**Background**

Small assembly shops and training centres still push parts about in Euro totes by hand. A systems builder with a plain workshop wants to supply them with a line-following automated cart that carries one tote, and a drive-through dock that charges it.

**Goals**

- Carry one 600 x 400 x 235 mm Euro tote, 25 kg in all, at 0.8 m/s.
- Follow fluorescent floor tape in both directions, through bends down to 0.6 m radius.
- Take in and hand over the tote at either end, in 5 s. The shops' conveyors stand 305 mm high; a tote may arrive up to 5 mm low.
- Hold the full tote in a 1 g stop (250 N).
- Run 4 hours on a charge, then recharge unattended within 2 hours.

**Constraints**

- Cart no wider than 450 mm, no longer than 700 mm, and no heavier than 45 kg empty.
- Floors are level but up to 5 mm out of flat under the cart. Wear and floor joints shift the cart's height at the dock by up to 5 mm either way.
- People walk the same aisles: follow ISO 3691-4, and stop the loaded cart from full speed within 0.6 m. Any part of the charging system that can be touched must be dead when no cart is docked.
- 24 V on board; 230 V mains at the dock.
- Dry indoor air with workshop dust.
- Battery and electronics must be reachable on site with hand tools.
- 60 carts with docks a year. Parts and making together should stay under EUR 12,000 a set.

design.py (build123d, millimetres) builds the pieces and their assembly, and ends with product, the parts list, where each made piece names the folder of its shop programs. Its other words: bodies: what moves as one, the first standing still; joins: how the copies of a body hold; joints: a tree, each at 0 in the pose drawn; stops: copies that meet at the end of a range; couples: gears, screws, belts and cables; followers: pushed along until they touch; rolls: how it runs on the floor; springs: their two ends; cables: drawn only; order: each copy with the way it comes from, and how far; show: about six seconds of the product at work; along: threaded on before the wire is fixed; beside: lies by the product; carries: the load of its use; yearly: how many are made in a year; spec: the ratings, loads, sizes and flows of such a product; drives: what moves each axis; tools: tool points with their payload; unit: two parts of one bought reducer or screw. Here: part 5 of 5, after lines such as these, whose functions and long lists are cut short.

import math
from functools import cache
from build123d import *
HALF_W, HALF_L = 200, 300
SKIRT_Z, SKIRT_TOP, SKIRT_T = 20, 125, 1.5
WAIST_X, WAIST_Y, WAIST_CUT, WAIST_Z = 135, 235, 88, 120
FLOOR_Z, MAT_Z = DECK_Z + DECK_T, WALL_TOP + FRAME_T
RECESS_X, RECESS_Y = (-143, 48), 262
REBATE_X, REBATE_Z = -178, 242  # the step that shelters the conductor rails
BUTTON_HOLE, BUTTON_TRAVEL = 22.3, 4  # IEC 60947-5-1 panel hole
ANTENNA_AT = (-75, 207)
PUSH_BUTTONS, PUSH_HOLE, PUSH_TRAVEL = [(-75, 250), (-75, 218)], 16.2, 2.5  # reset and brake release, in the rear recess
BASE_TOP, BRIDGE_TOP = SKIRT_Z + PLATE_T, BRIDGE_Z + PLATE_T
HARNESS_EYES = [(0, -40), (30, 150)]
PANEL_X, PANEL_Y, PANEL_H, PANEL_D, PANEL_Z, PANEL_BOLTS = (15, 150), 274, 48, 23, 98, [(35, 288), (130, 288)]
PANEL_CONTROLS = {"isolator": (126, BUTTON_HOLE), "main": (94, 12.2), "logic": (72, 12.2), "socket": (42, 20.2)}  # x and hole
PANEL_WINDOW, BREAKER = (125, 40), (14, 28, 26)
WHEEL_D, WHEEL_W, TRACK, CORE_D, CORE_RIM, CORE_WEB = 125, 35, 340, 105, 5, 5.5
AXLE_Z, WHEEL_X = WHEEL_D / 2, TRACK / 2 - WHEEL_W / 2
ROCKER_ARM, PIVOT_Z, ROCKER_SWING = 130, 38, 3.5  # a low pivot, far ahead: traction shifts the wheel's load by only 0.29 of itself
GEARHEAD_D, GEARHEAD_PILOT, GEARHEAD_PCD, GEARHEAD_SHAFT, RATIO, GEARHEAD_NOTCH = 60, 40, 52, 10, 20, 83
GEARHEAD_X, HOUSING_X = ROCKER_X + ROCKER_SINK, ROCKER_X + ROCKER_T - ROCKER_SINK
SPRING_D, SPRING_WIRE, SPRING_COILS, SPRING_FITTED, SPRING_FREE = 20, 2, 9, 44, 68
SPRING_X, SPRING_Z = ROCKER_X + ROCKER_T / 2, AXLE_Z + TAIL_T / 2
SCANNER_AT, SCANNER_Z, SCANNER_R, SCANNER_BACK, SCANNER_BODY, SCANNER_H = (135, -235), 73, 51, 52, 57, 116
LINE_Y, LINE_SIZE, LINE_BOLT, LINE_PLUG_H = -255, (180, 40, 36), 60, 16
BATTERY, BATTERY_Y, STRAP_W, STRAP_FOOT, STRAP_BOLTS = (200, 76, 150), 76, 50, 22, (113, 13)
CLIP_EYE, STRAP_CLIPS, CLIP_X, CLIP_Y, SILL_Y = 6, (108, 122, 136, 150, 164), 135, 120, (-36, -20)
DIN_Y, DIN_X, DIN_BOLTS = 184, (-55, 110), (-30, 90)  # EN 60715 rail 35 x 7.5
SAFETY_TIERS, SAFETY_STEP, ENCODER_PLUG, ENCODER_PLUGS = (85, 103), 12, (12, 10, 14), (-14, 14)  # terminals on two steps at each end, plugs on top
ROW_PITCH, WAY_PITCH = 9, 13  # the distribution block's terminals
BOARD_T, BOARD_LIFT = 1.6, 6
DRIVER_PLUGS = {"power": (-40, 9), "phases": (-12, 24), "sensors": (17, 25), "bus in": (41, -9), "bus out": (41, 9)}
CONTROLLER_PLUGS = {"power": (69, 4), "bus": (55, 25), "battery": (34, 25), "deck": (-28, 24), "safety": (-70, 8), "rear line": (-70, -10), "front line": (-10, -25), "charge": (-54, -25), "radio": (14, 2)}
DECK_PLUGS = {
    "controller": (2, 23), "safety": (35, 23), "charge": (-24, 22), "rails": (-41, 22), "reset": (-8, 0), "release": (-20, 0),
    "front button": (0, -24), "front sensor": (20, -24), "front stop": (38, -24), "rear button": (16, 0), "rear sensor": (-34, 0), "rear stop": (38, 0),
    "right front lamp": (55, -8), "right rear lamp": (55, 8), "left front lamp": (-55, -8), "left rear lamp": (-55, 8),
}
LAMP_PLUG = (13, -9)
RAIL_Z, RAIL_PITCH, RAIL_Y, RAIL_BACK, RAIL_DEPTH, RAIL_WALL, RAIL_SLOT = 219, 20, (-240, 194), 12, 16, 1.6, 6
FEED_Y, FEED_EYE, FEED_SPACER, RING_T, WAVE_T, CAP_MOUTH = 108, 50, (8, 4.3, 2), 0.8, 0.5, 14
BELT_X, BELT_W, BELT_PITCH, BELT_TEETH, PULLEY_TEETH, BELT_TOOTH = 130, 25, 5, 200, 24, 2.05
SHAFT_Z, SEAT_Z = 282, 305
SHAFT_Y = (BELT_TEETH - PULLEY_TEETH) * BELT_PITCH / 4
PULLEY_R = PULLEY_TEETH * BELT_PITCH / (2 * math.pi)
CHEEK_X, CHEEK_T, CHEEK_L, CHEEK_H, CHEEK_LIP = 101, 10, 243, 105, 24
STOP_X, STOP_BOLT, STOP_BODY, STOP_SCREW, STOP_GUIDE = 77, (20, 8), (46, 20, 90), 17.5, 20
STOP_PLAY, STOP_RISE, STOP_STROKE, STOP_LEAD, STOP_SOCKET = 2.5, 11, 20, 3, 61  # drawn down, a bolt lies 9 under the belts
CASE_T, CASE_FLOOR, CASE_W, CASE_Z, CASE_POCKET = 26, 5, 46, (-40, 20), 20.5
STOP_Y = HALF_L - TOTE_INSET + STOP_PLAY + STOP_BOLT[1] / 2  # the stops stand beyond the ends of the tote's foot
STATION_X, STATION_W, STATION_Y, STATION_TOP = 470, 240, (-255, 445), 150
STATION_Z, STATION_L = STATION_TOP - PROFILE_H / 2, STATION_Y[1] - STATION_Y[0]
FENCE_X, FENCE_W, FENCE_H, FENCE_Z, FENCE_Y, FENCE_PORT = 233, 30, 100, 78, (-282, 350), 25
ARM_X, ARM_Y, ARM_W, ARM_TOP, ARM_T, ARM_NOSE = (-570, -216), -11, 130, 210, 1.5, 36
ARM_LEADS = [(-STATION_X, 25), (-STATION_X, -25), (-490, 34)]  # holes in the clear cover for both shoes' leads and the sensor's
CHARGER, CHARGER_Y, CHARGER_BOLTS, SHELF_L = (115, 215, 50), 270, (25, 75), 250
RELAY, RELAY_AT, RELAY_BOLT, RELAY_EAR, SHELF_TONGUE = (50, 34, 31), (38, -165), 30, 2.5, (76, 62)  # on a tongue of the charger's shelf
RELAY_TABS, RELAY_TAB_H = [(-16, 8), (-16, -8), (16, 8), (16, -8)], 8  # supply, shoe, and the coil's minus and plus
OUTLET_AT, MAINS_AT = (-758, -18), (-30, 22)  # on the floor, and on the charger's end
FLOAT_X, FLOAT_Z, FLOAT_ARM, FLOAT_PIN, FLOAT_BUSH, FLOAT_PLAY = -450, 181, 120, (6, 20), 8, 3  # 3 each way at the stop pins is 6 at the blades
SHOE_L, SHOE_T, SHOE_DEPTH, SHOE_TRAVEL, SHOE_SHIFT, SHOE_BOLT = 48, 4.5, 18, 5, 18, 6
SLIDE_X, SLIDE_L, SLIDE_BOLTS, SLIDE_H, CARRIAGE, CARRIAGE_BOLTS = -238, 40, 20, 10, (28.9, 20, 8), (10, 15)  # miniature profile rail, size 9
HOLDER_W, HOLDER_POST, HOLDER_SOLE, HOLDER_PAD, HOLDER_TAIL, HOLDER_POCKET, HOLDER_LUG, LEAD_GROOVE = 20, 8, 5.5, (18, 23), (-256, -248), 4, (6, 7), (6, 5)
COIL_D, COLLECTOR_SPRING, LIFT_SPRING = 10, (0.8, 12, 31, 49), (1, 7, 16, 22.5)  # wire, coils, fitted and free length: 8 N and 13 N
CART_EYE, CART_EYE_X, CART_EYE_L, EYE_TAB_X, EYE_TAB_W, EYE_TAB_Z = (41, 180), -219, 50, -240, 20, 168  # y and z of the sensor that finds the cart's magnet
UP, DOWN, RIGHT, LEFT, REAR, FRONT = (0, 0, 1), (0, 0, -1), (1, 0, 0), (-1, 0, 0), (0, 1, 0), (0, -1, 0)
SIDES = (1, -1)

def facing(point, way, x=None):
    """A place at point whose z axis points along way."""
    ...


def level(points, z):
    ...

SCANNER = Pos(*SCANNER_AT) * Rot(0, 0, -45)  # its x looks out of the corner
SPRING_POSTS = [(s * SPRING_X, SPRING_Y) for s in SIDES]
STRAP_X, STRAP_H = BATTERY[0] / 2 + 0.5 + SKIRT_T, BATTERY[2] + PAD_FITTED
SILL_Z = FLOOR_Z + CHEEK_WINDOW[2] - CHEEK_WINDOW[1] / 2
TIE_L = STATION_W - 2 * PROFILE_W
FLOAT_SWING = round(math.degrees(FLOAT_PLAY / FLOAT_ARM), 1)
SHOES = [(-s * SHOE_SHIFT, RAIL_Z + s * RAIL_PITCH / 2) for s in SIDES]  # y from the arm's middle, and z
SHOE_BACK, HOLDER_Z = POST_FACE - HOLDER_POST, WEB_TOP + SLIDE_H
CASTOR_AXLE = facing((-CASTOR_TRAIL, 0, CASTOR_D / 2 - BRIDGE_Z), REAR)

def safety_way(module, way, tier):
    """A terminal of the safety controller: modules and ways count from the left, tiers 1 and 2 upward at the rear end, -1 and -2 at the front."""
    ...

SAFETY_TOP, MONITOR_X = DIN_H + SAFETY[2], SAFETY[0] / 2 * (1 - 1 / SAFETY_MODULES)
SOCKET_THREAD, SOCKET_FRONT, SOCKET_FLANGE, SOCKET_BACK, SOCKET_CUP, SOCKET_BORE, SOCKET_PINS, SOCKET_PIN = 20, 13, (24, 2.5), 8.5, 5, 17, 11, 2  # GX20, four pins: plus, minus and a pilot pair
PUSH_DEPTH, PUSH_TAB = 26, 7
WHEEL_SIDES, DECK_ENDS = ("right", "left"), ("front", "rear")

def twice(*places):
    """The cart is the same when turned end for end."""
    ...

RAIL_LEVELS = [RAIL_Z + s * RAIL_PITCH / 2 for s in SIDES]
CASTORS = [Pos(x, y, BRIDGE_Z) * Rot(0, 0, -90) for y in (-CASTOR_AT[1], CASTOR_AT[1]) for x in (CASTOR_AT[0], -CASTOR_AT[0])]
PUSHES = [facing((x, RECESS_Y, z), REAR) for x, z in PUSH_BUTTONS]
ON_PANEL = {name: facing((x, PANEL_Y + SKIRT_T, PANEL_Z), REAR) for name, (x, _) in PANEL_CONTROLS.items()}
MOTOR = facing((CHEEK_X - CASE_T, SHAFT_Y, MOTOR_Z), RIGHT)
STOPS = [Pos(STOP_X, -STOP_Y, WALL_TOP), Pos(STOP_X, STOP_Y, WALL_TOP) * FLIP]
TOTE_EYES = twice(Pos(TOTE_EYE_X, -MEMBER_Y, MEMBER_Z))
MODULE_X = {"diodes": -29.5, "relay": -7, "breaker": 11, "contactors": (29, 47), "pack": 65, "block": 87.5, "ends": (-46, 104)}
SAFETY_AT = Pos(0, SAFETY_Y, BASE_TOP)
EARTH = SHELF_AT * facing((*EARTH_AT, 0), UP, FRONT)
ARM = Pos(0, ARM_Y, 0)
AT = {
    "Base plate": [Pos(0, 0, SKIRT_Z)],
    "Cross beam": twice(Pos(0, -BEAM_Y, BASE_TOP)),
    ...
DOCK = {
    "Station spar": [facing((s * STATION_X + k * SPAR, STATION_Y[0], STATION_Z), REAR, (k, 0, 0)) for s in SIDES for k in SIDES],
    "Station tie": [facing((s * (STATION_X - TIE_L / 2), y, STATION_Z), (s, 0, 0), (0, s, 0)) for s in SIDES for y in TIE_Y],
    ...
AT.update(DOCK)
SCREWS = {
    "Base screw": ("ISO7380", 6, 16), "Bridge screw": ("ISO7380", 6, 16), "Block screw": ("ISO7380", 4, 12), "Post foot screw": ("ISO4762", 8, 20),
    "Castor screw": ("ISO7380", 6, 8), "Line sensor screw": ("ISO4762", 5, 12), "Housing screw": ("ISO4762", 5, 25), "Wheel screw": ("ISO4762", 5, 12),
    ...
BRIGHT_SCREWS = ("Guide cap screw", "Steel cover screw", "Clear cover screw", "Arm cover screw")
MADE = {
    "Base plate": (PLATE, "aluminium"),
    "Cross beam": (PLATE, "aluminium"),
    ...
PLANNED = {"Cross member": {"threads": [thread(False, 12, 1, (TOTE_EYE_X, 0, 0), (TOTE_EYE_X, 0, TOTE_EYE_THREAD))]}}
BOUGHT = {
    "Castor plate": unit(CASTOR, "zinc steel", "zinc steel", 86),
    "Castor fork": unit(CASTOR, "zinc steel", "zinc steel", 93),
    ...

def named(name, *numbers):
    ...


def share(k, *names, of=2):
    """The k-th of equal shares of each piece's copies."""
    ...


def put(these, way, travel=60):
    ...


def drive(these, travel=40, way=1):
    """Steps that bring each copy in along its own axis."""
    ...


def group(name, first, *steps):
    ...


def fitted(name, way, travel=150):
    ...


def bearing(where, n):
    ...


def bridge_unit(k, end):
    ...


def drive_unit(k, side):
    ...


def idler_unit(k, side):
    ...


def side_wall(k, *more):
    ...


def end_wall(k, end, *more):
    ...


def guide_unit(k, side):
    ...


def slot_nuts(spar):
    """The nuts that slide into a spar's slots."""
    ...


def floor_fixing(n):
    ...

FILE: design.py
def collector():
    """The beam is built with its slides and shoes, and taken between the bars' pins; the yoke and the centring springs follow on the station."""
    holders = [step for k, name in enumerate(("Upper holder", "Lower holder")) for step in (
        put(named("Collector spring", k + 1), RIGHT), {"put": named(name), "path": [[HOLDER_POCKET + 0.5, 0, 0], [0, 0, 80]]})]
    return [
        group("float", named("Float beam"), *drive(named("Float bush"), 10), *[put(share(k, "Slide rail", "Slide carriage"), UP) for k in (0, 1)], *drive(named("Slide screw")),
              put(named("Spring seat"), UP), *drive(named("Seat screw")), *holders, *drive(named("Holder screw"), 60), put(named("Collector shoe"), RIGHT), *drive(named("Shoe screw"))),
        *[group(f"arm bar {k + 1}", share(k, "Arm bar"), *drive(share(k, "Float pin"), 25)) for k in (0, 1)],
        group("arm", ["@float"], fitted("arm bar 1", REAR), fitted("arm bar 2", FRONT)), fitted("arm", UP),
        *drive(named("Arm bar screw"), 70), *drive(named("Cover washer")[-2:], 15), *drive(named("Arm bar nut"), 15), put(named("Collector spring", 3), UP),
        group("yoke", named("Float yoke"), put(named("Cart sensor"), RIGHT), *drive(named("Cart sensor nut"))), fitted("yoke", UP), *drive(named("Yoke screw")), *drive(named("Float screw"), 80),
        *[put(named(name), DOWN, 30) for name in ("Lift spring", "Float washer", "Float nut")],
    ]


def station(k, side, under=(), over=()):
    mine, inward = lambda name: named(name)[k::2], (-SIDES[k], 0, 0)
    outer_feet, inner_feet, spars = (2 * k + 1, 2 * k + 2), (k + 1, k + 3), share(k, "Station spar")
    return [
        *[group(spar, [spar], put(slot_nuts(spar), FRONT, STATION_L)) for spar in spars],
        group(f"{side} station", [f"@{spars[0]}"], put(share(k, "Station tie"), LEFT), *[put(named("Lower slot nut", 1, 2), LEFT, TIE_L)] * k, fitted(spars[1], LEFT), *drive(share(k, "Frame screw"), 60), *under,
              *[step for n in outer_feet for step in (group(f"short foot {n}", named("Short foot stud", n) + named("Short foot base", n), put(named("Lower foot nut", n), UP, 90)), fitted(f"short foot {n}", DOWN))],
              put(mine("Stay"), inward), *drive(mine("Stay screw"), 20), put(mine("Stay buttress"), inward), *drive(mine("Buttress washer")), *drive(mine("Buttress screw"), 60),
              *[step for n in inner_feet for step in (put(named("Foot angle", n), FRONT if n < 3 else REAR), *drive(named("Angle screw", 2 * n - 1, 2 * n), 20), *drive(named("Angle nut", 2 * n - 1, 2 * n), 12),
                                                      group(f"long foot {n}", named("Long foot stud", n) + named("Long foot base", n), put(named("Lower foot nut", n + 4), UP, 90)),
                                                      fitted(f"long foot {n}", DOWN), put(named("Upper foot nut", n), UP, 70))],
              *guide_unit(k, side), *floor_fixing(2 - 2 * k), *floor_fixing(3 - 2 * k), *over),
        fitted(f"{side} station", (SIDES[k], 0, 0), 300),
    ]


SWITCHGEAR = share(0, "Contactor", "Charge diode", "Charge relay", "Charge breaker", "Pack terminal", "Distribution block", "DIN end clamp", of=1)
SAFETY_GEAR = named("Safety controller") + named("Safety end clamp")
ORDER = [
    {"put": named("Base plate")}, put(named("Cross beam"), UP), *drive(named("Base screw")),
    put(named("Spring post"), UP), *drive(named("Spring post screw")), put(named("Droop buffer"), UP, 90),
    *drive_unit(0, "right"), *drive_unit(1, "left"), *drive(named("Pivot screw")),
    put(named("Bump buffer"), UP), put(named("Rocker spring"), UP), put(named("Spring cap"), UP), *drive(named("Spring cap screw")),
    *bridge_unit(0, "front"), *bridge_unit(1, "rear"), *drive(named("Bridge screw")),
    *[step for k, end in enumerate(DECK_ENDS) for step in (
        group(f"{end} scanner", share(k, "Scanner bracket"), put(share(k, "Scanner body", "Scanner hood", "Scanner display"), UP), *drive(share(k, "Scanner screw"))), fitted(f"{end} scanner", UP))],
    *drive(named("Bracket screw")), *drive(named("Lid pillar")),
    put(named("Battery tray"), UP, 200), put(named("Battery"), UP, 200),
    group("strap", named("Battery strap"), put(named("Battery pad"), DOWN), *drive(named("Strap cable clip"))), fitted("strap", UP, 200), *drive(named("Strap screw")),
    put(named("DIN rail") + named("Safety rail"), UP), *drive(named("DIN rail screw")), *[put([c], UP, 180) for c in SWITCHGEAR + SAFETY_GEAR],
    *drive(named("Tray pillar")), group("tray", named("Electronics tray"), *drive(named("Tray standoff"), 15)), fitted("tray", UP, 200), *drive(named("Tray foot screw") + named("Tray top screw")),
    put(named("Driver board", 1, 2) + named("Controller board"), UP), *drive(named("Board screw")[:12]),
    group("service panel", named("Service panel"), put(named("Isolator") + named("Isolator knob"), REAR), *drive(named("Panel nut", 3)),
          put(named("Main breaker") + named("Logic breaker"), FRONT), put(share(0, "Socket shell", "Socket insert", "Socket pins", of=1), FRONT), *drive(named("Breaker nut") + named("Socket nut"))),
    fitted("service panel", UP), *drive(named("Service panel screw"), 8),
    put(named("Side cover", 1), RIGHT), put(named("Side cover", 2), LEFT), put(named("End cover"), FRONT), put(named("Rear cover"), REAR), *drive(named("Cover screw")),
    *[step for k, end in enumerate(DECK_ENDS) for step in (group(f"{end} waist", share(k, "Waist cover"), *drive(share(k, "Waist clinch nut"), 8)), fitted(f"{end} waist", UP, 100))],
    *[step for k in (0, 1) for step in (group(f"lid {k + 1}", share(k, "Lid"), put(share(k, "Wheel guard"), UP), *drive(share(k, "Guard screw"))), fitted(f"lid {k + 1}", UP))],
    *drive(named("Lid screw")), *drive(named("Waist screw")), put(named("Deck lug"), UP), *drive(named("Lug screw")),
    group("belt shaft", named("Belt shaft"), put(named("Gear key"), UP), put(named("Shaft gear"), RIGHT, 90), put(named("Gear spacer"), RIGHT, 90)),
    group("deck gearmotor", named("Gear case"), put(named("Deck motor") + named("Deck motor shaft"), LEFT), *drive(named("Deck motor screw")), put(named("Motor gear"), RIGHT), *drive(named("Gear set screw"))),
    *[group(f"{end} member", share(k, "Cross member"), put(share(k, "Tote sensor"), UP), *drive(share(k, "Sensor nut"))) for k, end in enumerate(DECK_ENDS)],
    group("plain cheek", named("Plain cheek"), put(bearing("Shaft", 2), RIGHT)),
    group("conveyor", named("Motor cheek"), put(bearing("Shaft", 1), LEFT), *drive(named("Case dowel")), fitted("belt shaft", LEFT), fitted("deck gearmotor", LEFT), *drive(named("Case screw"), 50),
          fitted("front member", LEFT), fitted("rear member", LEFT), fitted("plain cheek", LEFT), *drive(named("Member screw")), put(named("Pulley key"), UP), *drive(named("Pulley")), *drive(named("Pulley set screw"), 15),
          *idler_unit(0, "right"), *idler_unit(1, "left"), put(named("Belt bed"), UP), *drive(named("Bed screw")),
          {"put": named("Belt"), "in_place": "wound"},  # the endless belts slip over the flanges from the side while the idlers are slack
          *drive(named("Take-up screw")), *drive(named("Axle washer")), *drive(named("Axle nut"))),
    group("rails", named("Rail hanger", 2), put(named("Rail sheath"), REAR, 300), put(named("Rail conductor"), REAR, 460), put(named("Rail hanger", 1), FRONT), put(named("Rail hanger", 3), REAR, 100),
          put(named("Rail cap"), FRONT), put(named("Ramp cap"), REAR), *[put(named(name), RIGHT) for name in ("Feed spacer", "Ring terminal", "Feed washer", "Feed screw")]),
    group("deck", named("Deck plate"), *drive(named("Deck standoff"), 15), put(named("Deck grommet"), UP), put(named("Cart magnet"), DOWN), *drive(named("Magnet screw")),
          put(named("Driver board", 3) + named("Deck board"), UP), *drive(named("Board screw")[12:]),
          fitted("conveyor", UP), *drive(named("Cheek screw")),
          put(named("Deck cable clip")[:4], UP, 20), put(named("Deck cable clip")[4:], UP, 15), *side_wall(0),
          *side_wall(1, put(named("Feed grommet"), RIGHT, 10), fitted("rails", LEFT), *drive(named("Hanger screw")), put(named("Entry funnel"), LEFT), *drive(named("Funnel screw"))),
          *end_wall(0, "front", put(named("Antenna socket"), REAR), *drive(named("Antenna nut")), *drive(named("Antenna"))),
          *end_wall(1, "rear", put(named("Push button body") + named("Push button head"), REAR), put(named("Push button nut"), FRONT, 40)), *drive(named("Wall screw"))),
    fitted("deck", UP), *drive(named("Deck washer")), *drive(named("Deck screw") + named("Waist tab screw")),
    group("top frame", named("Top frame"), *[put(share(k, "Stop solenoid", "Stop bolt"), DOWN) for k in (0, 1)], *drive(named("Stop screw"))),
    fitted("top frame", UP), *drive(named("Top frame screw")), put(named("Top cover"), UP), put(named("Tote guide"), UP), *drive(named("Guide screw")),
    put(named("Centre cover"), UP), *drive(named("Centre screw")), put(named("Tote"), UP),
    *station(0, "right", over=[put(named("Steel cover"), UP), *drive(named("Steel cover screw"))]),
    *station(1, "left", under=[group("charger", named("Charger shelf"), *drive(named("Earth screw")), *[put(named(f"Earth {what}"), UP) for what in ("terminal", "washer", "nut")],
                                     put(named("Charger"), UP), *drive(named("Charger screw") + named("Cable gland")),
                                     put(named("Dock relay"), UP), *drive(named("Relay screw") + named("Relay nut"))), fitted("charger", DOWN), *drive(named("Shelf screw"))],
             over=[put(named("Light strip"), UP), put(named("Clear cover"), UP), *drive(named("Cover washer")[:-2]), *drive(named("Clear cover screw")),
                   *collector(), put(named("Arm cover"), UP), *drive(named("Arm cover screw"))]),
    put(named("Floor outlet"), UP),
]

JOINS = [
    *[[f"Hub bearing outer ring-{n}", f"Bearing housing-{(n + 1) // 2}", "press"] for n in range(1, 5)],
    *[[f"Hub bearing inner ring-{n}", f"Hub shaft-{(n + 1) // 2}", "press"] for n in range(1, 5)],
    *[[f"Idler bearing outer ring-{n}", f"Idler-{(n + 1) // 2}", "press"] for n in range(1, 5)],
    *[[f"Idler bearing inner ring-{n}", f"Idler axle-{(n + 1) // 2}", "press"] for n in range(1, 5)],
    *[[f"{what}-{n}", f"Pivot block-{(n + 1) // 2}", "press"] for what in ("Pivot bush", "Pivot dowel") for n in range(1, 5)],
    ["Shaft bearing outer ring-1", "Motor cheek-1", "press"],
    *[[c, "Belt shaft-1", "press"] for c in named("Shaft bearing inner ring")],
    *[[c, "Motor cheek-1", "press"] for c in named("Case dowel")],
    *[[f"{a}-{n}", f"{b}-{n}", how] for n in (1, 2) for a, b, how in (("Pivot pin", "Rocker", "press"), ("Tyre", "Wheel core", "overmould"), ("Bump buffer", "Spring post", "press"), ("Droop buffer", "Spring post", "press"), ("Waist clinch nut", "Waist cover", "press"))],
    *[[f"Lead-in rail-{n}", f"Guide rail-{n}", "weld"] for n in (1, 2)],  # TIG, all round the mitre
    *[[c, "Electronics tray-1", "press"] for c in named("Tray standoff")],
    *[[c, "Deck plate-1", "press"] for c in named("Deck standoff")],
    *[[f"{nut} clinch nut-{n}", f"{wall}-1", "press"] for nut in ("Foot", "Head") for n, wall in enumerate(["Plain side"] * 3 + ["Rail side"] * 3 + ["Deck front"] * 2 + ["Deck rear"] * 2, 1)],
    *[[c, "DIN rail-1", "snap"] for c in SWITCHGEAR],
    *[[c, "Safety rail-1", "snap"] for c in SAFETY_GEAR],
    *[[f"Bracket stud-{n}", f"Floor bracket-{(n + 1) // 2}", "press"] for n in range(1, 9)],
    *[[f"Float pin-{n}", f"Arm bar-{(n + 1) // 2}", "press"] for n in range(1, 5)],
    *[[c, "Float beam-1", "press"] for c in named("Float bush")],
    ["Socket insert-1", "Socket shell-1", "glue"],  # as bought
    *[[c, "Battery strap-1", "glue"] for c in named("Battery pad") + named("Strap cable clip")],
    *[[c, f"{on}-1", "glue"] for c, on in zip(named("Deck cable clip"), ["Deck plate"] * 4 + ["Motor cheek"] * 2 + ["Plain cheek"] * 2)],
    *[[f"Light strip-{n}", f"Station spar-{n + 2}", "glue"] for n in (1, 2)],
]


def hinge(name, on, place, moves=None, **more):
    plane = Plane(place)
    return {"name": name, "type": "hinge", "on": on, "moves": moves or name, "at": plane.origin, "axis": plane.z_dir, **more}


def slide(name, place, way, travel, on="chassis", **more):
    return {"name": name, "type": "slide", "on": on, "moves": name, "at": place.position, "axis": way, "range": travel, **more}


def cable(d, colour, *corners, on="chassis", start=None, via=()):
    """Runs from corner to corner, round bends of 3.3 diameters' radius; its first end, and by via its first bends, may be on other bodies."""
    points = [Vector(c) for c in corners]
    ways = [(b - a).normalized() for a, b in zip(points, points[1:])]
    through = [[start or on, points[0], ways[0]]]
    for body, corner, a, b in zip([*via, *[on] * len(ways)], points[1:], ways, ways[1:]):
        back = 3.3 * d * math.tan(math.radians(a.get_angle(b)) / 2)
        through += [[body, corner - a * back, a], [body, corner + b * back, b]]
    return {"d": d, "finish": f"{colour} rubber", "through": through + [[on, points[-1], ways[-1]]]}


def plug(board_copy, name, height=10):
    """The top of a plug on a driver (1 right, 2 left, 3 deck) or on the controller (0)."""
    place, plugs = (AT["Driver board"][board_copy - 1], DRIVER_PLUGS) if board_copy else (AT["Controller board"][0], CONTROLLER_PLUGS)
    return (place * Pos(*plugs[name], BOARD_T + height)).position


def deck_plug(name):
    return (AT["Deck board"][0] * Pos(*DECK_PLUGS[name], BOARD_T + 10)).position


def terminal(module_x, k, row=-1):
    """The k-th terminal from a DIN module's middle, on its front (-1) or rear (1) shoulder."""
    return Vector(module_x + 8 * k, DIN_Y + 34 * row, BRIDGE_TOP + 52)

def safety_terminal(module, way, tier):
    return (SAFETY_AT * Pos(safety_way(module, way, tier))).position


def relay_tab(k):
    return (AT["Dock relay"][0] * Pos(*RELAY_TABS[k], RELAY[2] + RELAY_TAB_H)).position


def tap_off(row, n):
    """The n-th way from the front in a row of the distribution block."""
    return Vector(BLOCK_MID + row * ROW_PITCH, DIN_Y + (n - 2.5) * WAY_PITCH, BRIDGE_TOP + 52)


def rising(point, z):
    return point, (point.X, point.Y, z)


def dropping(point, z):
    return rising(point, z)[::-1]


def jumper(d, colour, a, b, z, *corners):
    """Up from a, level at z by way of the corners (x, y), and on to b."""
    return cable(d, colour, *rising(a, z), *level(corners, z), *dropping(b, z))


def eye(k, dx, dy, low, high):
    """Up through one of the deck's grommets."""
    return [(HARNESS_EYES[k][0] + dx, HARNESS_EYES[k][1] + dy, z) for z in (low, high)]


def from_panel(name, dx, dz, z, depth=BREAKER[2]):
    """From a tab behind the service panel, up between the switchgear and the waist."""
    x, tab = PANEL_CONTROLS[name][0] + dx, PANEL_Z + dz
    return [(x, PANEL_Y - depth, tab), (x, RISER_Y, tab), (x, RISER_Y, z)]


def lamp_cable(board_place):
    """Clipped to the sill of a cheek's middle window and to the deck plate."""
    end = (board_place * Pos(*LAMP_PLUG, -5)).position
    s, e = math.copysign(1, end.X), math.copysign(1, end.Y)
    sill, floor = (SILL_Y[e > 0], SILL_Z + CLIP_EYE), [(s * CLIP_X, e * (CLIP_Y + d), FLOOR_Z + CLIP_EYE) for d in (-30, 20)]
    start, lane = deck_plug(f"{WHEEL_SIDES[s < 0]} {DECK_ENDS[e > 0]} lamp"), s * (72 - 6 * e)
    return cable(3.5, "grey", *rising(start, 226), (lane, start.Y + 22, 226), (lane, *sill), (s * CLIP_X, *sill), *floor, (s * 162, e * 205, 254), (end.X, e * 238, end.Z), end)


def clipped(side, row, way, shift=0):
    """Through a clip on the battery strap, toward the rear (way 1) or the front; two thin leads may share it."""
    return [(side * RUN_X, BATTERY_Y + way * d, STRAP_CLIPS[row] + shift) for d in (-20, 20)]


def to_safety(side, row, y, z, end, shift=0):
    """Forward through a clip, inward at y over the motors, and at the height z to a terminal at the safety controller's rear end."""
    return [*clipped(side, row, -1, shift), (side * RUN_X, y, STRAP_CLIPS[row] + shift), (end.X, y, z), *dropping(end, z)]


def wheel_cables(k, s, side):
    """Phases and sensors loop forward to the driver, brake and second encoder output to the safety controller, so the rocker can swing."""
    body, brake, monitor = f"{side} rocker", safety_terminal(*((3, 0), (0, 3))[k], 1), (SAFETY_AT * Pos(MONITOR_X, ENCODER_PLUGS[k], SAFETY_TOP + ENCODER_PLUG[2])).position
    forward = ((6, "orange", "phases", (GEARHEAD_X - 73, -30, 8), -12, 176), (4, "grey", "sensors", (GEARHEAD_X - 121, -21, 7), -22, 160))
    back = (("blue", (GEARHEAD_X - 106, 25, 4), 130, [], brake), ("green", (GEARHEAD_X - 121, 21, 7), 181, ([(45, 0), (45, -90)], [(MONITOR_X, -12)])[k], monitor))
    return [
        *[cable(d, colour, (s * x, y, AXLE_Z + up), (s * x, y - 2, 100), (s * x, loop, 128), (s * x, loop, z), *dropping(plug(k + 1, name), z), start=body) for d, colour, name, (x, y, up), loop, z in forward],
        *[cable(3, colour, (s * x, y, AXLE_Z + up), (s * x, y + 4, 95), (s * x, y, z), *level(corners, z), *dropping(end, z), start=body) for colour, (x, y, up), z, corners, end in back],
    ]


def shoe_lead(k, colour, *onward):
    """Down its holder's groove, back along the beam in a slack wave, and down through the clear cover close behind the beam's pivot."""
    (y, z), (hole_x, hole_y), x = SHOES[k], ARM_LEADS[1 - k], SHOE_BACK + LEAD_GROOVE[0] / 2
    wave = [(x, y, z - SHOE_T / 2), (x, y, 194), (-290, y, 194), (-335, y, 172), (-385, hole_y, 172), (-425, hole_y, 196), (hole_x, hole_y, 196)]
    return cable(SINGLE, colour, *[(x, y + ARM_Y, z) for x, y, z in wave], *onward, on="dock", start=SHOE_NAMES[k], via=[SHOE_NAMES[k], *["collector float"] * 3])


CASTOR_NAMES = [f"{end} {side} castor" for end in DECK_ENDS for side in WHEEL_SIDES]
SHOE_NAMES, PUSH_NAMES = ("upper shoe", "lower shoe"), ("reset button", "brake release button")
SHOE_COPIES = [share(k, "Collector shoe", "Shoe screw", "Slide carriage", "Holder screw") + named(holder) for k, holder in enumerate(("Upper holder", "Lower holder"))]
FLOAT_COPIES = share(0, "Float beam", "Float bush", "Slide rail", "Slide screw", "Spring seat", "Seat screw", of=1) + named("Collector spring", 1, 2)
DOCK_COPIES = [c for name in DOCK for c in named(name) if c not in FLOAT_COPIES + sum(SHOE_COPIES, [])]
STOPS_DOWN = {f"{end} tote stop": STOP_STROKE for end in DECK_ENDS}
TRANSFER, ROUTE = 160, 900
PAIR, SINGLE = 5.5, 3.5  # 2 x 2.5 mm2 twisted, and one such core
RUN_X = STRAP_X + CLIP_EYE  # power runs along the battery's right, signals along its left
RISER_Y = WAIST_Y - 4.25
LOGIC_ROW, DRIVE_ROW, BATTERY_ROW = -1, 0, 1

DIODE_X, RELAY_X, BREAKER_X, (FIRST_X, SECOND_X), PACK_X, BLOCK_MID, _ = MODULE_X.values()
PIN_AT = SOCKET_PINS / 2 / math.sqrt(2)  # the socket's upper pins carry the charge, the lower two are the pilot
BATTERY_BACK, ISOLATOR_X, ISOLATOR_BACK = BATTERY_Y + BATTERY[1] / 2 + 8, PANEL_CONTROLS["isolator"][0], PANEL_Y + SKIRT_T - 30
SCANNER_PLUGS = [p.position for p in twice(SCANNER * Pos(-SCANNER_BACK, -43, 95))]
LINE_PLUGS = [(p * Pos(0, 0, LINE_PLUG_H)).position for p in AT["Line sensor"]]
STOP_PLUGS = [(p * Pos(-18, STOP_BODY[1] / 2 + 6, -STOP_SOCKET)).position for p in STOPS]
MAINS, EARTH_LUG = AT["Cable gland"][0].position, (EARTH * Pos(17, 0, 3)).position
CHARGER_FRONT, CHARGER_BACK = (CHARGER_Y + s * CHARGER[1] / 2 for s in (-1, 1))

# Rails. Minus is common at the distribution block and is never switched; breakers, isolator and contactors lie in the plus core.
#   Pack terminal: 25.6 V, 15 Ah. Only the main breaker and the charge breaker hang on it.
#   Battery row, from there through the 25 A breaker and the isolator, and from nowhere else: with either open the cart is dead, in its dock too. Main and logic breaker are reset from outside.
#   Logic row, from there through the 4 A breaker, 2 x 0.75 mm2: 24 V, 3.5 A peak, to the safety controller (scanners, brakes, contactors) and the controller (3 A fuse; 3.3 V, 1 A).
#   Drive row, through two contactors in series: 24 V, 21 A peak, to the three drivers. Each has a 10 A fuse, a 10 A current limit, a precharge resistor, and 5 V, 1 A for its sensors.
#   Charge: 230 V mains, charger 28.8 V and 10 A, dock relay, shoes, conductor rails, deck board, ideal diode, charge relay, 16 A charge breaker, pack terminal.
#     The cart sensor draws the dock relay in (40 mA) only while the cart's magnet stands before it, and so with both shoes on the copper; else the shoes are dead.
#     The diode keeps the rails dead outside the dock, and its contact reports a live input as "docked". The charge relay is closed at rest, so a cart that is flat or
#     switched off charges; the controller opens it (CHARGE_OFF, 40 mA) to end the charge when the pack is full, hot or cold.
#     The diode's second input is the service socket. The service plug bridges its pilot pins, and while that input is on the safety controller keeps contactors open and brakes shut.
# Wheel motors: right and left driver, 8 A peak, by the orange 3 x 1.5 mm2 leads; Hall sensors and encoder to its sensor plug. Deck motor: deck driver, 4 A peak, likewise.
# Brakes: 0.25 A each, by the blue leads, straight from outputs of the safety controller, where a coasting motor can't feed them. The green leads bring it both encoders' second outputs.
# Stop buttons (2 NC each) and scanners (2 OSSD each): safety controller, which drops both brake outputs and both contactors, and reads their mirror contacts back in the coil leads.
#   The release button opens the brakes while it is held and the contactors are open; a dead cart is pushed against its brakes with 110 N.
# Scanner fields: the safety controller picks them by the encoders' speed and direction. The controller's link asks it for drive power (RUN) and for the narrow dock or
#   transfer field (FIELD_A, FIELD_B), which it grants only under 0.3 m/s; SAFE and DOCKED come back.
# Controller: drivers on its first RS-485 line, whose common has 100 ohms at each driver; both line sensors and the battery's gauge on its second; battery voltage by a divider.
#   Through the deck board: lamps, tote sensors, each tote stop (0.83 A) and its end switch. A tote runs up to the far stop, the near one rises behind it, and the cart drives only
#   with both up; the belts ease the tote off a stop before it is drawn down. No fan.
# Under the centre cover the deck's leads unplug at the deck board, the deck driver and the antenna's socket; it lifts off after four deck screws and two tab screws.
CABLES = [
    # Supply
    cable(SINGLE, "red", (76, BATTERY_BACK, 166), *dropping(terminal(PACK_X, 0.5), 166)),
    cable(SINGLE, "red", *from_panel("main", 3.5, 6, 160), *dropping(terminal(PACK_X, 0.5, 1), 160)),
    cable(SINGLE, "black", (87, BATTERY_BACK, 166), (87, 132, 166), *dropping(tap_off(BATTERY_ROW, 1), 166)),
    cable(SINGLE, "red", *from_panel("main", -3.5, -6, 0)[:2], (ISOLATOR_X, RISER_Y, PANEL_Z - 6), (ISOLATOR_X, ISOLATOR_BACK, PANEL_Z - 6)),
    cable(SINGLE, "red", (ISOLATOR_X, ISOLATOR_BACK, PANEL_Z + 6), (ISOLATOR_X, 216, PANEL_Z + 6), (ISOLATOR_X, 216, 140), *dropping(tap_off(BATTERY_ROW, 5), 140)),
    cable(2.5, "red", *from_panel("logic", 3.5, 6, 142), *dropping(tap_off(BATTERY_ROW, 4), 142)),
    cable(2.5, "red", *from_panel("logic", -3.5, -6, 134), *dropping(tap_off(LOGIC_ROW, 5), 134)),
    cable(3.5, "red", *rising(tap_off(LOGIC_ROW, 0), 136), (92, 140, 136), (RUN_X, 118, 122), *to_safety(1, 1, 8, 132, safety_terminal(3, 3, 1))),
    cable(3.5, "red", *rising(tap_off(LOGIC_ROW, 1), 137), (122, 133, 137), (RUN_X, 116, 108), *clipped(1, 0, -1), (RUN_X, 30, 108), (78, -5, 108), (74, -40, 152), (56, -100, 152), (56, -150, 152), *dropping(plug(0, "power"), 152)),
    # Drive row
    jumper(SINGLE, "red", tap_off(BATTERY_ROW, 2), terminal(FIRST_X, 0.5, 1), 167),
    jumper(SINGLE, "red", terminal(FIRST_X, 0.5), terminal(SECOND_X, -0.5, 1), 149),
    jumper(SINGLE, "red", terminal(SECOND_X, 0.5, 1), tap_off(DRIVE_ROW, 3), 149),
    cable(PAIR, "black", *rising(tap_off(DRIVE_ROW, 1), 178), (RUN_X, 138, 178), (RUN_X, 110, 164), *clipped(1, 4, -1), (RUN_X, -10, 164), *dropping(plug(1, "power"), 164)),
    cable(PAIR, "black", *rising(tap_off(DRIVE_ROW, 0), 150), (RUN_X, 125, 150), *clipped(1, 3, -1), (RUN_X, 30, 150), (plug(2, "power").X, 30, 150), *dropping(plug(2, "power"), 150)),
    cable(PAIR, "black", *rising(tap_off(DRIVE_ROW, 2), 153), *eye(1, 7, 8, 153, 240), *dropping(plug(3, "power"), 240)),
    *[c for k, (s, side) in enumerate(zip(SIDES, WHEEL_SIDES)) for c in wheel_cables(k, s, side)],
    cable(5, "orange", *rising(plug(3, "phases"), 252), (-88, 130, 252), (-88, SHAFT_Y - 6, 252), (CHEEK_X - CASE_T - 131, SHAFT_Y - 6, 252)),
    cable(4, "grey", *rising(plug(3, "sensors"), 228), (-45, 140, 228), (-45, 185, 240), (-48, SHAFT_Y - 18, 250)),
    # Bus, line sensors, battery gauge and radio
    jumper(3, "violet", plug(0, "bus"), plug(1, "bus in"), 144),
    jumper(3, "violet", plug(1, "bus out"), plug(2, "bus in"), 157, (60, -156), (-60, -156)),
    cable(3, "violet", *rising(plug(2, "bus out"), 172), *eye(0, -10, 0, 172, 224), *dropping(plug(3, "bus in"), 224)),
    cable(4, "black", *rising(LINE_PLUGS[0], 100), (-16, -154, 100), (-16, -154, 150), *dropping(plug(0, "front line"), 150)),
    cable(4, "black", *rising(LINE_PLUGS[1], 100), (-25, 250, 100), (-53, 240, 85), (-57, 222, 85), (-66, 190, 85), (-RUN_X, 125, 108), *clipped(-1, 0, -1), (-RUN_X, 0, 108), (-120, -40, 120), (-120, -110, 150),
          (-107, -170, 150), *dropping(plug(0, "rear line"), 150)),
    cable(3, "violet", (34, BATTERY_Y - BATTERY[1] / 2 - 6, 166), (34, 15, 166), (22, -20, 173), (22, -140, 173), *dropping(plug(0, "battery"), 173)),
    cable(2, "black", *rising(plug(0, "radio", 3), 180), *eye(0, 3, -13, 180, ANTENNA_AT[1]), (3, -68, ANTENNA_AT[1]), (ANTENNA_AT[0], -68, ANTENNA_AT[1]), (ANTENNA_AT[0], 12 - RECESS_Y, ANTENNA_AT[1])),
    # Stop circuit
    jumper(3.5, "grey", plug(0, "safety"), safety_terminal(0, 0, -2), 149),
    cable(5, "yellow", SCANNER_PLUGS[0], (50, -211, 95), (40, -154, 95), (40, -154, 138), *dropping(safety_terminal(2, 0, -1), 138)),
    cable(5, "yellow", SCANNER_PLUGS[1], (-55, 214, 95), (-55, 214, 142), (-RUN_X, 135, 142), *to_safety(-1, 2, 14, 140, safety_terminal(0, 2, 1))),
    *[cable(2.5, "blue", *rising(terminal(x, -0.5), 142 + shift), (x - 4, y, 142 + shift), (RUN_X, y, 142 + shift), (RUN_X, 104, STRAP_CLIPS[2] + shift),
            *to_safety(1, 2, turn, 141, safety_terminal(3, way, 1), shift))
      for x, y, turn, way, shift in ((FIRST_X, 124, 20, 1, 1.4), (SECOND_X, 130, 15, 2, -1.4))],
    cable(2.5, "grey", *rising(terminal(DIODE_X, -1), 134), (-60, 122, 134), (-RUN_X, 122, 122), *to_safety(-1, 1, 6, 130, safety_terminal(0, 0, 1))),
    cable(2.5, "grey", *from_panel("socket", 0, -PIN_AT, 170, SOCKET_BACK + SOCKET_CUP), (-40, 226, 170), (-RUN_X, 128, 164), *to_safety(-1, 4, 10, 164, safety_terminal(0, 0, 2))),
    # Deck board: trunks, then a lead for each part
    cable(6, "grey", *rising(plug(0, "deck"), 164), *eye(0, 0, 4, 164, 236), *dropping(deck_plug("controller"), 236)),
    jumper(4.5, "yellow", safety_terminal(2, 1, 1), deck_plug("safety"), 227),
    *map(lamp_cable, AT["Lamp board"]),
    jumper(3, "black", deck_plug("front sensor"), TOTE_EYES[0].position - (0, 0, 20), 223),
    jumper(3, "black", deck_plug("rear sensor"), TOTE_EYES[1].position - (0, 0, 20), 223, (-50, -88), (-50, -40), (-76, 30), (-76, 120)),
    cable(3.5, "grey", *rising(deck_plug("front stop"), 230), (STOP_PLUGS[0].X, -230, STOP_PLUGS[0].Z), STOP_PLUGS[0]),
    cable(3.5, "grey", *rising(deck_plug("rear stop"), 226), (48, -80, 226), (60, 200, 220), (60, 252, STOP_PLUGS[1].Z), (STOP_PLUGS[1].X, 252, STOP_PLUGS[1].Z), STOP_PLUGS[1]),
    cable(4, "yellow", *rising(deck_plug("front button"), 232), (0, -220, 208), (0, 6 - RECESS_Y, 208)),
    cable(4, "yellow", *rising(deck_plug("rear button"), 248), (8, 110, 248), (0, 165, 248), (0, 215, 208), (0, RECESS_Y - 6, 208)),
    cable(2.5, "white", *rising(deck_plug("reset"), 266), (-8, 20, 266), (-79, 120, 266), (-79, 150, 242), (-75, 208, 242), (PUSH_BUTTONS[0][0], RECESS_Y - PUSH_DEPTH - PUSH_TAB, PUSH_BUTTONS[0][1])),
    cable(2.5, "white", *rising(deck_plug("release"), 260), (-20, 10, 260), (-60, 110, 260), (-60, 140, 218), (-75, 210, 218), (PUSH_BUTTONS[1][0], RECESS_Y - PUSH_DEPTH - PUSH_TAB, PUSH_BUTTONS[1][1])),
    # Charging
    *[cable(SINGLE, colour, (REBATE_X - 9, FEED_Y - 17, z), (REBATE_X - 9, FEED_EYE, RAIL_Z + 3 * s), (-150, FEED_EYE, RAIL_Z + 3 * s), (-135, 15, 236 + 3 * s), (-41 + 2.5 * s, 15, 236 + 3 * s),
            *dropping(deck_plug("rails") + (2.5 * s, 0, 0), 236 + 3 * s)) for s, z, colour in zip(SIDES, RAIL_LEVELS, ("red", "black"))],
    cable(PAIR, "red", *rising(terminal(DIODE_X, 0), 168), *eye(1, -6, -4, 168, 238), (-24, 20, 238), *dropping(deck_plug("charge"), 238)),
    *[cable(3, colour, *from_panel("socket", s * PIN_AT, PIN_AT, z, SOCKET_BACK + SOCKET_CUP), *dropping(end, z)) for s, colour, z, end in ((-1, "red", 162, terminal(DIODE_X, 1, 1)), (1, "black", 181, tap_off(DRIVE_ROW, 4)))],
    jumper(SINGLE, "black", terminal(DIODE_X, 0, 1), tap_off(LOGIC_ROW, 4), 174),
    jumper(SINGLE, "red", terminal(DIODE_X, 1), terminal(RELAY_X, 0.5, 1), 149),
    jumper(SINGLE, "red", terminal(RELAY_X, 0.5), terminal(BREAKER_X, 0, 1), 149),
    jumper(SINGLE, "red", terminal(BREAKER_X, 0), terminal(PACK_X, -0.5, 1), 158),
    cable(2.5, "blue", *rising(terminal(RELAY_X, -0.5), 150), (RELAY_X - 4, 128, 150), (-RUN_X, 128, 150), *clipped(-1, 3, -1), (-RUN_X, 0, 150), (-120, -60, 160), (-110, -150, 162), (-86, -172, 162), *dropping(plug(0, "charge"), 162)),
    cable(8, "black", (*OUTLET_AT, 14), (OUTLET_AT[0], OUTLET_AT[1], 82), (-680, 25, 82), (-600, 50, 52), (MAINS.X, 60, 52), (MAINS.X, 110, MAINS.Z), MAINS + (0, 10, 0), on="dock"),
    cable(SINGLE, "red", (22 - STATION_X, CHARGER_FRONT, 105), (22 - STATION_X, 145, 105), (22 - STATION_X, 132, 128), *dropping(relay_tab(0), 128), on="dock"),
    shoe_lead(0, "red", (-STATION_X, ARM_Y + ARM_LEADS[1][1], 128), (-445, 50, 128), *dropping(relay_tab(1), 128)),
    shoe_lead(1, "black", (-STATION_X, ARM_Y + ARM_LEADS[0][1], 105), (-STATION_X, CHARGER_FRONT, 105)),
    cable(2, "black", (54 - STATION_X, CHARGER_FRONT, 105), (54 - STATION_X, 145, 105), (54 - STATION_X, 135, 122), *dropping(relay_tab(2), 122), on="dock"),
    cable(3, "grey", *[(x, y + ARM_Y, z) for x, y, z in ((CART_EYE_X - CART_EYE_L, *CART_EYE), (-280, *CART_EYE), (-305, ARM_LEADS[2][1], 186), (*ARM_LEADS[2], 186), (*ARM_LEADS[2], 140))],
          (-425, 70, 140), *dropping(relay_tab(3), 140), on="dock"),
    cable(3, "green", EARTH_LUG, (EARTH_LUG.X, CHARGER_FRONT - 25, EARTH_LUG.Z), (40 - STATION_X, CHARGER_FRONT - 25, 85), (40 - STATION_X, CHARGER_FRONT, 85), on="dock"),  # protective earth
    *[cable(2.5, "white", (40 * s - STATION_X, CHARGER_BACK, STATION_Z), *[(x * s - STATION_X, y, STATION_Z) for x, y in ((40, 395), (77, 395), (77, 375))], on="dock") for s in SIDES],
]

product = {
    "name": "Tape-guided tote cart with charging dock",
    "yearly": 60,
    "pieces": {
        **{name: {"folder": name.lower().replace(" ", "_").replace("-", "_"), "material": material, "finish": finish, **PLANNED.get(name, {})} for name, (material, finish) in MADE.items()},
        **{name: {"bought": f"{standard} {'M' * (standard != 'TAPPING')}{m}x{length}", **({"finish": "zinc steel"} if name in BRIGHT_SCREWS else {})} for name, (standard, m, length) in SCREWS.items()},
        **BOUGHT,
    },
    "bodies": {
        "chassis": [],
        **{f"{side} rocker": share(k, "Rocker", "Pivot pin", "Pivot circlip", "Bearing housing", "Hub bearing outer ring", "Housing screw", "Gearhead", "Motor stator", "Motor brake", "Motor encoder") for k, side in enumerate(WHEEL_SIDES)},
        **{f"{side} wheel": share(k, "Hub shaft", "Hub bearing inner ring", "Hub spacer", "Hub circlip", "Gearhead shaft", "Wheel core", "Tyre", "Wheel screw") for k, side in enumerate(WHEEL_SIDES)},
        **{f"{side} rotor": share(k, "Motor rotor") for k, side in enumerate(WHEEL_SIDES)},
        **{name: share(k, "Castor fork", of=4) for k, name in enumerate(CASTOR_NAMES)},
        **{f"{name} wheel": share(k, "Castor wheel", of=4) for k, name in enumerate(CASTOR_NAMES)},
        "belt drive": share(0, "Deck motor shaft", "Motor gear", "Gear set screw", of=1),
        "belt shaft": share(0, "Belt shaft", "Shaft bearing inner ring", "Pulley key", "Gear key", "Shaft gear", "Gear spacer", "Pulley", "Pulley set screw", of=1),
        **{f"{side} idler": share(k, "Idler", "Idler bearing outer ring") for k, side in enumerate(WHEEL_SIDES)},
        **{f"{end} tote stop": share(k, "Stop bolt") for k, end in enumerate(DECK_ENDS)},
        **{f"{end} stop button": share(k, "Stop button head") for k, end in enumerate(DECK_ENDS)},
        "isolator": named("Isolator knob"),
        **{name: share(k, "Push button head") for k, name in enumerate(PUSH_NAMES)},
        "tote": named("Tote"),
        "dock": DOCK_COPIES,
        "collector float": FLOAT_COPIES,
        **dict(zip(SHOE_NAMES, SHOE_COPIES)),
    },
    "joins": JOINS,
    "joints": [
        *[joint for s, side in zip(SIDES, WHEEL_SIDES) for joint in (
            hinge(f"{side} rocker", "chassis", facing((s * SPRING_X, -ROCKER_ARM, PIVOT_Z), RIGHT), range=[-ROCKER_SWING, ROCKER_SWING]),
            hinge(f"{side} wheel", f"{side} rocker", facing((s * TRACK / 2, 0, AXLE_Z), RIGHT)),
            hinge(f"{side} rotor", f"{side} rocker", facing((s * 66, 0, AXLE_Z), RIGHT)))],
        *[joint for name, place in zip(CASTOR_NAMES, CASTORS) for joint in (hinge(name, "chassis", place * Pos(0, 0, -10)), hinge(f"{name} wheel", name, place * CASTOR_AXLE))],
        hinge("belt drive", "chassis", MOTOR),
        hinge("belt shaft", "chassis", AT["Belt shaft"][0]),
        *[hinge(f"{side} idler", "chassis", facing((s * BELT_X, -SHAFT_Y, SHAFT_Z), RIGHT)) for s, side in zip(SIDES, WHEEL_SIDES)],
        *[slide(f"{end} tote stop", place, DOWN, [0, STOP_STROKE], holds_by=share(k, "Stop bolt", "Stop solenoid")) for k, (end, place) in enumerate(zip(DECK_ENDS, STOPS))],  # the solenoid's own spring holds it up
        *[slide(f"{end} stop button", place, -Plane(place).z_dir, [0, BUTTON_TRAVEL], holds_by=share(k, "Stop button head", "Stop button body")) for k, (end, place) in enumerate(zip(DECK_ENDS, AT["Stop button head"]))],
        *[slide(name, place, FRONT, [0, PUSH_TRAVEL], holds_by=share(k, "Push button head", "Push button body")) for k, (name, place) in enumerate(zip(PUSH_NAMES, PUSHES))],
        hinge("isolator", "chassis", ON_PANEL["isolator"], range=[0, 90], holds_by=["Isolator knob-1", "Isolator-1"]),
        slide("tote", AT["Tote"][0], REAR, [-2 * HALF_L, 2 * HALF_L], loose=True, after=STOPS_DOWN),  # the tote only lies on the belts, which carry it off either end
        slide("dock", Pos(0, 0, FENCE_Z), REAR, [-ROUTE, ROUTE], comes_out=True),
        hinge("collector float", "dock", ARM * facing((FLOAT_X, 0, FLOAT_Z), FRONT), range=[-FLOAT_SWING, FLOAT_SWING], after={"dock": ROUTE}),
        *[slide(name, place * Pos(0, 0, SLIDE_H), LEFT, [-SHOE_TRAVEL, SHOE_TRAVEL], on="collector float") for name, place in zip(SHOE_NAMES, AT["Slide carriage"])],
    ],
    "followers": [{"joint": name, "between": share(k, "Collector shoe", "Rail conductor") + ["Entry funnel-1", "Rail cap-1", "Ramp cap-1"], "toward": -1} for k, name in enumerate(SHOE_NAMES)],
    "stops": [
        *[{"joint": f"{side} rocker", "at": s * ROCKER_SWING, "between": share(k, "Rocker", buffer)} for k, side in enumerate(WHEEL_SIDES) for s, buffer in zip(SIDES, ("Bump buffer", "Droop buffer"))],
        *[{"joint": "collector float", "at": s * FLOAT_SWING, "between": ["Float beam-1", "Float pin-2"]} for s in SIDES],
        *[{"joint": name, "at": s * SHOE_TRAVEL, "between": [some[-1], "Spring seat-1"]} for name, some in zip(SHOE_NAMES, SHOE_COPIES) for s in SIDES],
    ],
    "springs": [
        *[{"copy": f"Rocker spring-{k + 1}", "from": ["chassis", [x, y, SPRING_Z + SPRING_FITTED]], "to": [f"{side} rocker", [x, y, SPRING_Z]]} for k, (side, (x, y)) in enumerate(zip(WHEEL_SIDES, SPRING_POSTS))],
        *[{"copy": copy, "from": [fixed, place.position], "to": [moving, (place * Pos(0, 0, spring[2])).position]} for copy, place, spring, fixed, moving in (
            *[(f"Collector spring-{k + 1}", AT["Collector spring"][k], COLLECTOR_SPRING, "collector float", name) for k, name in enumerate(SHOE_NAMES)],
            ("Collector spring-3", AT["Collector spring"][2], COLLECTOR_SPRING, "collector float", "dock"),
            ("Lift spring-1", AT["Lift spring"][0], LIFT_SPRING, "dock", "collector float"))],
    ],
    "couples": [
        *[{"follows": f"{side} rotor", "drive": f"{side} wheel", "ratio": RATIO, "between": share(k, "Motor rotor", "Gearhead shaft"), "unit": True} for k, side in enumerate(WHEEL_SIDES)],
        {"follows": "belt shaft", "drive": "belt drive", "ratio": -1, "between": ["Shaft gear-1", "Motor gear-1"]},
        *[{"follows": f"{side} idler", "drive": "belt shaft", "between": share(k, "Idler", "Pulley"), "belt": f"Belt-{k + 1}"} for k, side in enumerate(WHEEL_SIDES)],
    ],
    "drives": [
        *[{"joint": f"{side} wheel", "by": share(k, "Motor stator", "Motor rotor"), "rated": 3, "peak": 8, "speed": 825, "brake": True} for k, side in enumerate(WHEEL_SIDES)],  # the motors could give 900; the safety controller brakes the cart above 0.9 m/s
        {"joint": "belt drive", "by": ["Deck motor-1", "Deck motor shaft-1"], "rated": 2.7, "peak": 5, "speed": 660},
        *[{"joint": f"{end} tote stop", "by": share(k, "Stop solenoid", "Stop bolt"), "rated": 6, "peak": 10, "speed": 80} for k, end in enumerate(DECK_ENDS)],
    ],
    "tools": [{"on": "Belt bed-1", "at": [0, 0, SEAT_Z], "payload_kg": 25}],
    "rolls": {"along": list(FRONT), "wheels": [*[[f"{side} wheel", f"Tyre-{k + 1}"] for k, side in enumerate(WHEEL_SIDES)], *[[f"{name} wheel", f"Castor wheel-{k + 1}"] for k, name in enumerate(CASTOR_NAMES)]]},
    "carries": [{"on": named("Belt bed"), "newtons": 250}],
    "beside": named("Floor outlet"),
    "cables": CABLES,
    "order": ORDER,
    "show": [
        {"light": True, "seconds": 0.5},
        {"move": {"roll": ROUTE, "dock": ROUTE}, "seconds": 2.2},
        {"move": STOPS_DOWN, "seconds": 0.3},
        {"move": {"belt drive": math.degrees(TRANSFER / PULLEY_R), "tote": TRANSFER}, "seconds": 1},
        {"move": {"belt drive": 0, "tote": 0}, "seconds": 1},
        {"move": dict.fromkeys(STOPS_DOWN, 0), "seconds": 0.3},
        {"move": {"roll": 0, "dock": 0}, "seconds": 2.2},
    ],
    "spec": {
        "grams": 35000 + 31000,
        "volts": 24,
        "run_hours": 4,
        "loads": [{"on": "Stop bolt-1", "newtons": 250, "way": list(FRONT), "at": [STOP_X, STOP_BOLT[1] / 2 - STOP_Y, SEAT_Z + STOP_RISE / 2]}],  # the full tote at 1 g
    },
}
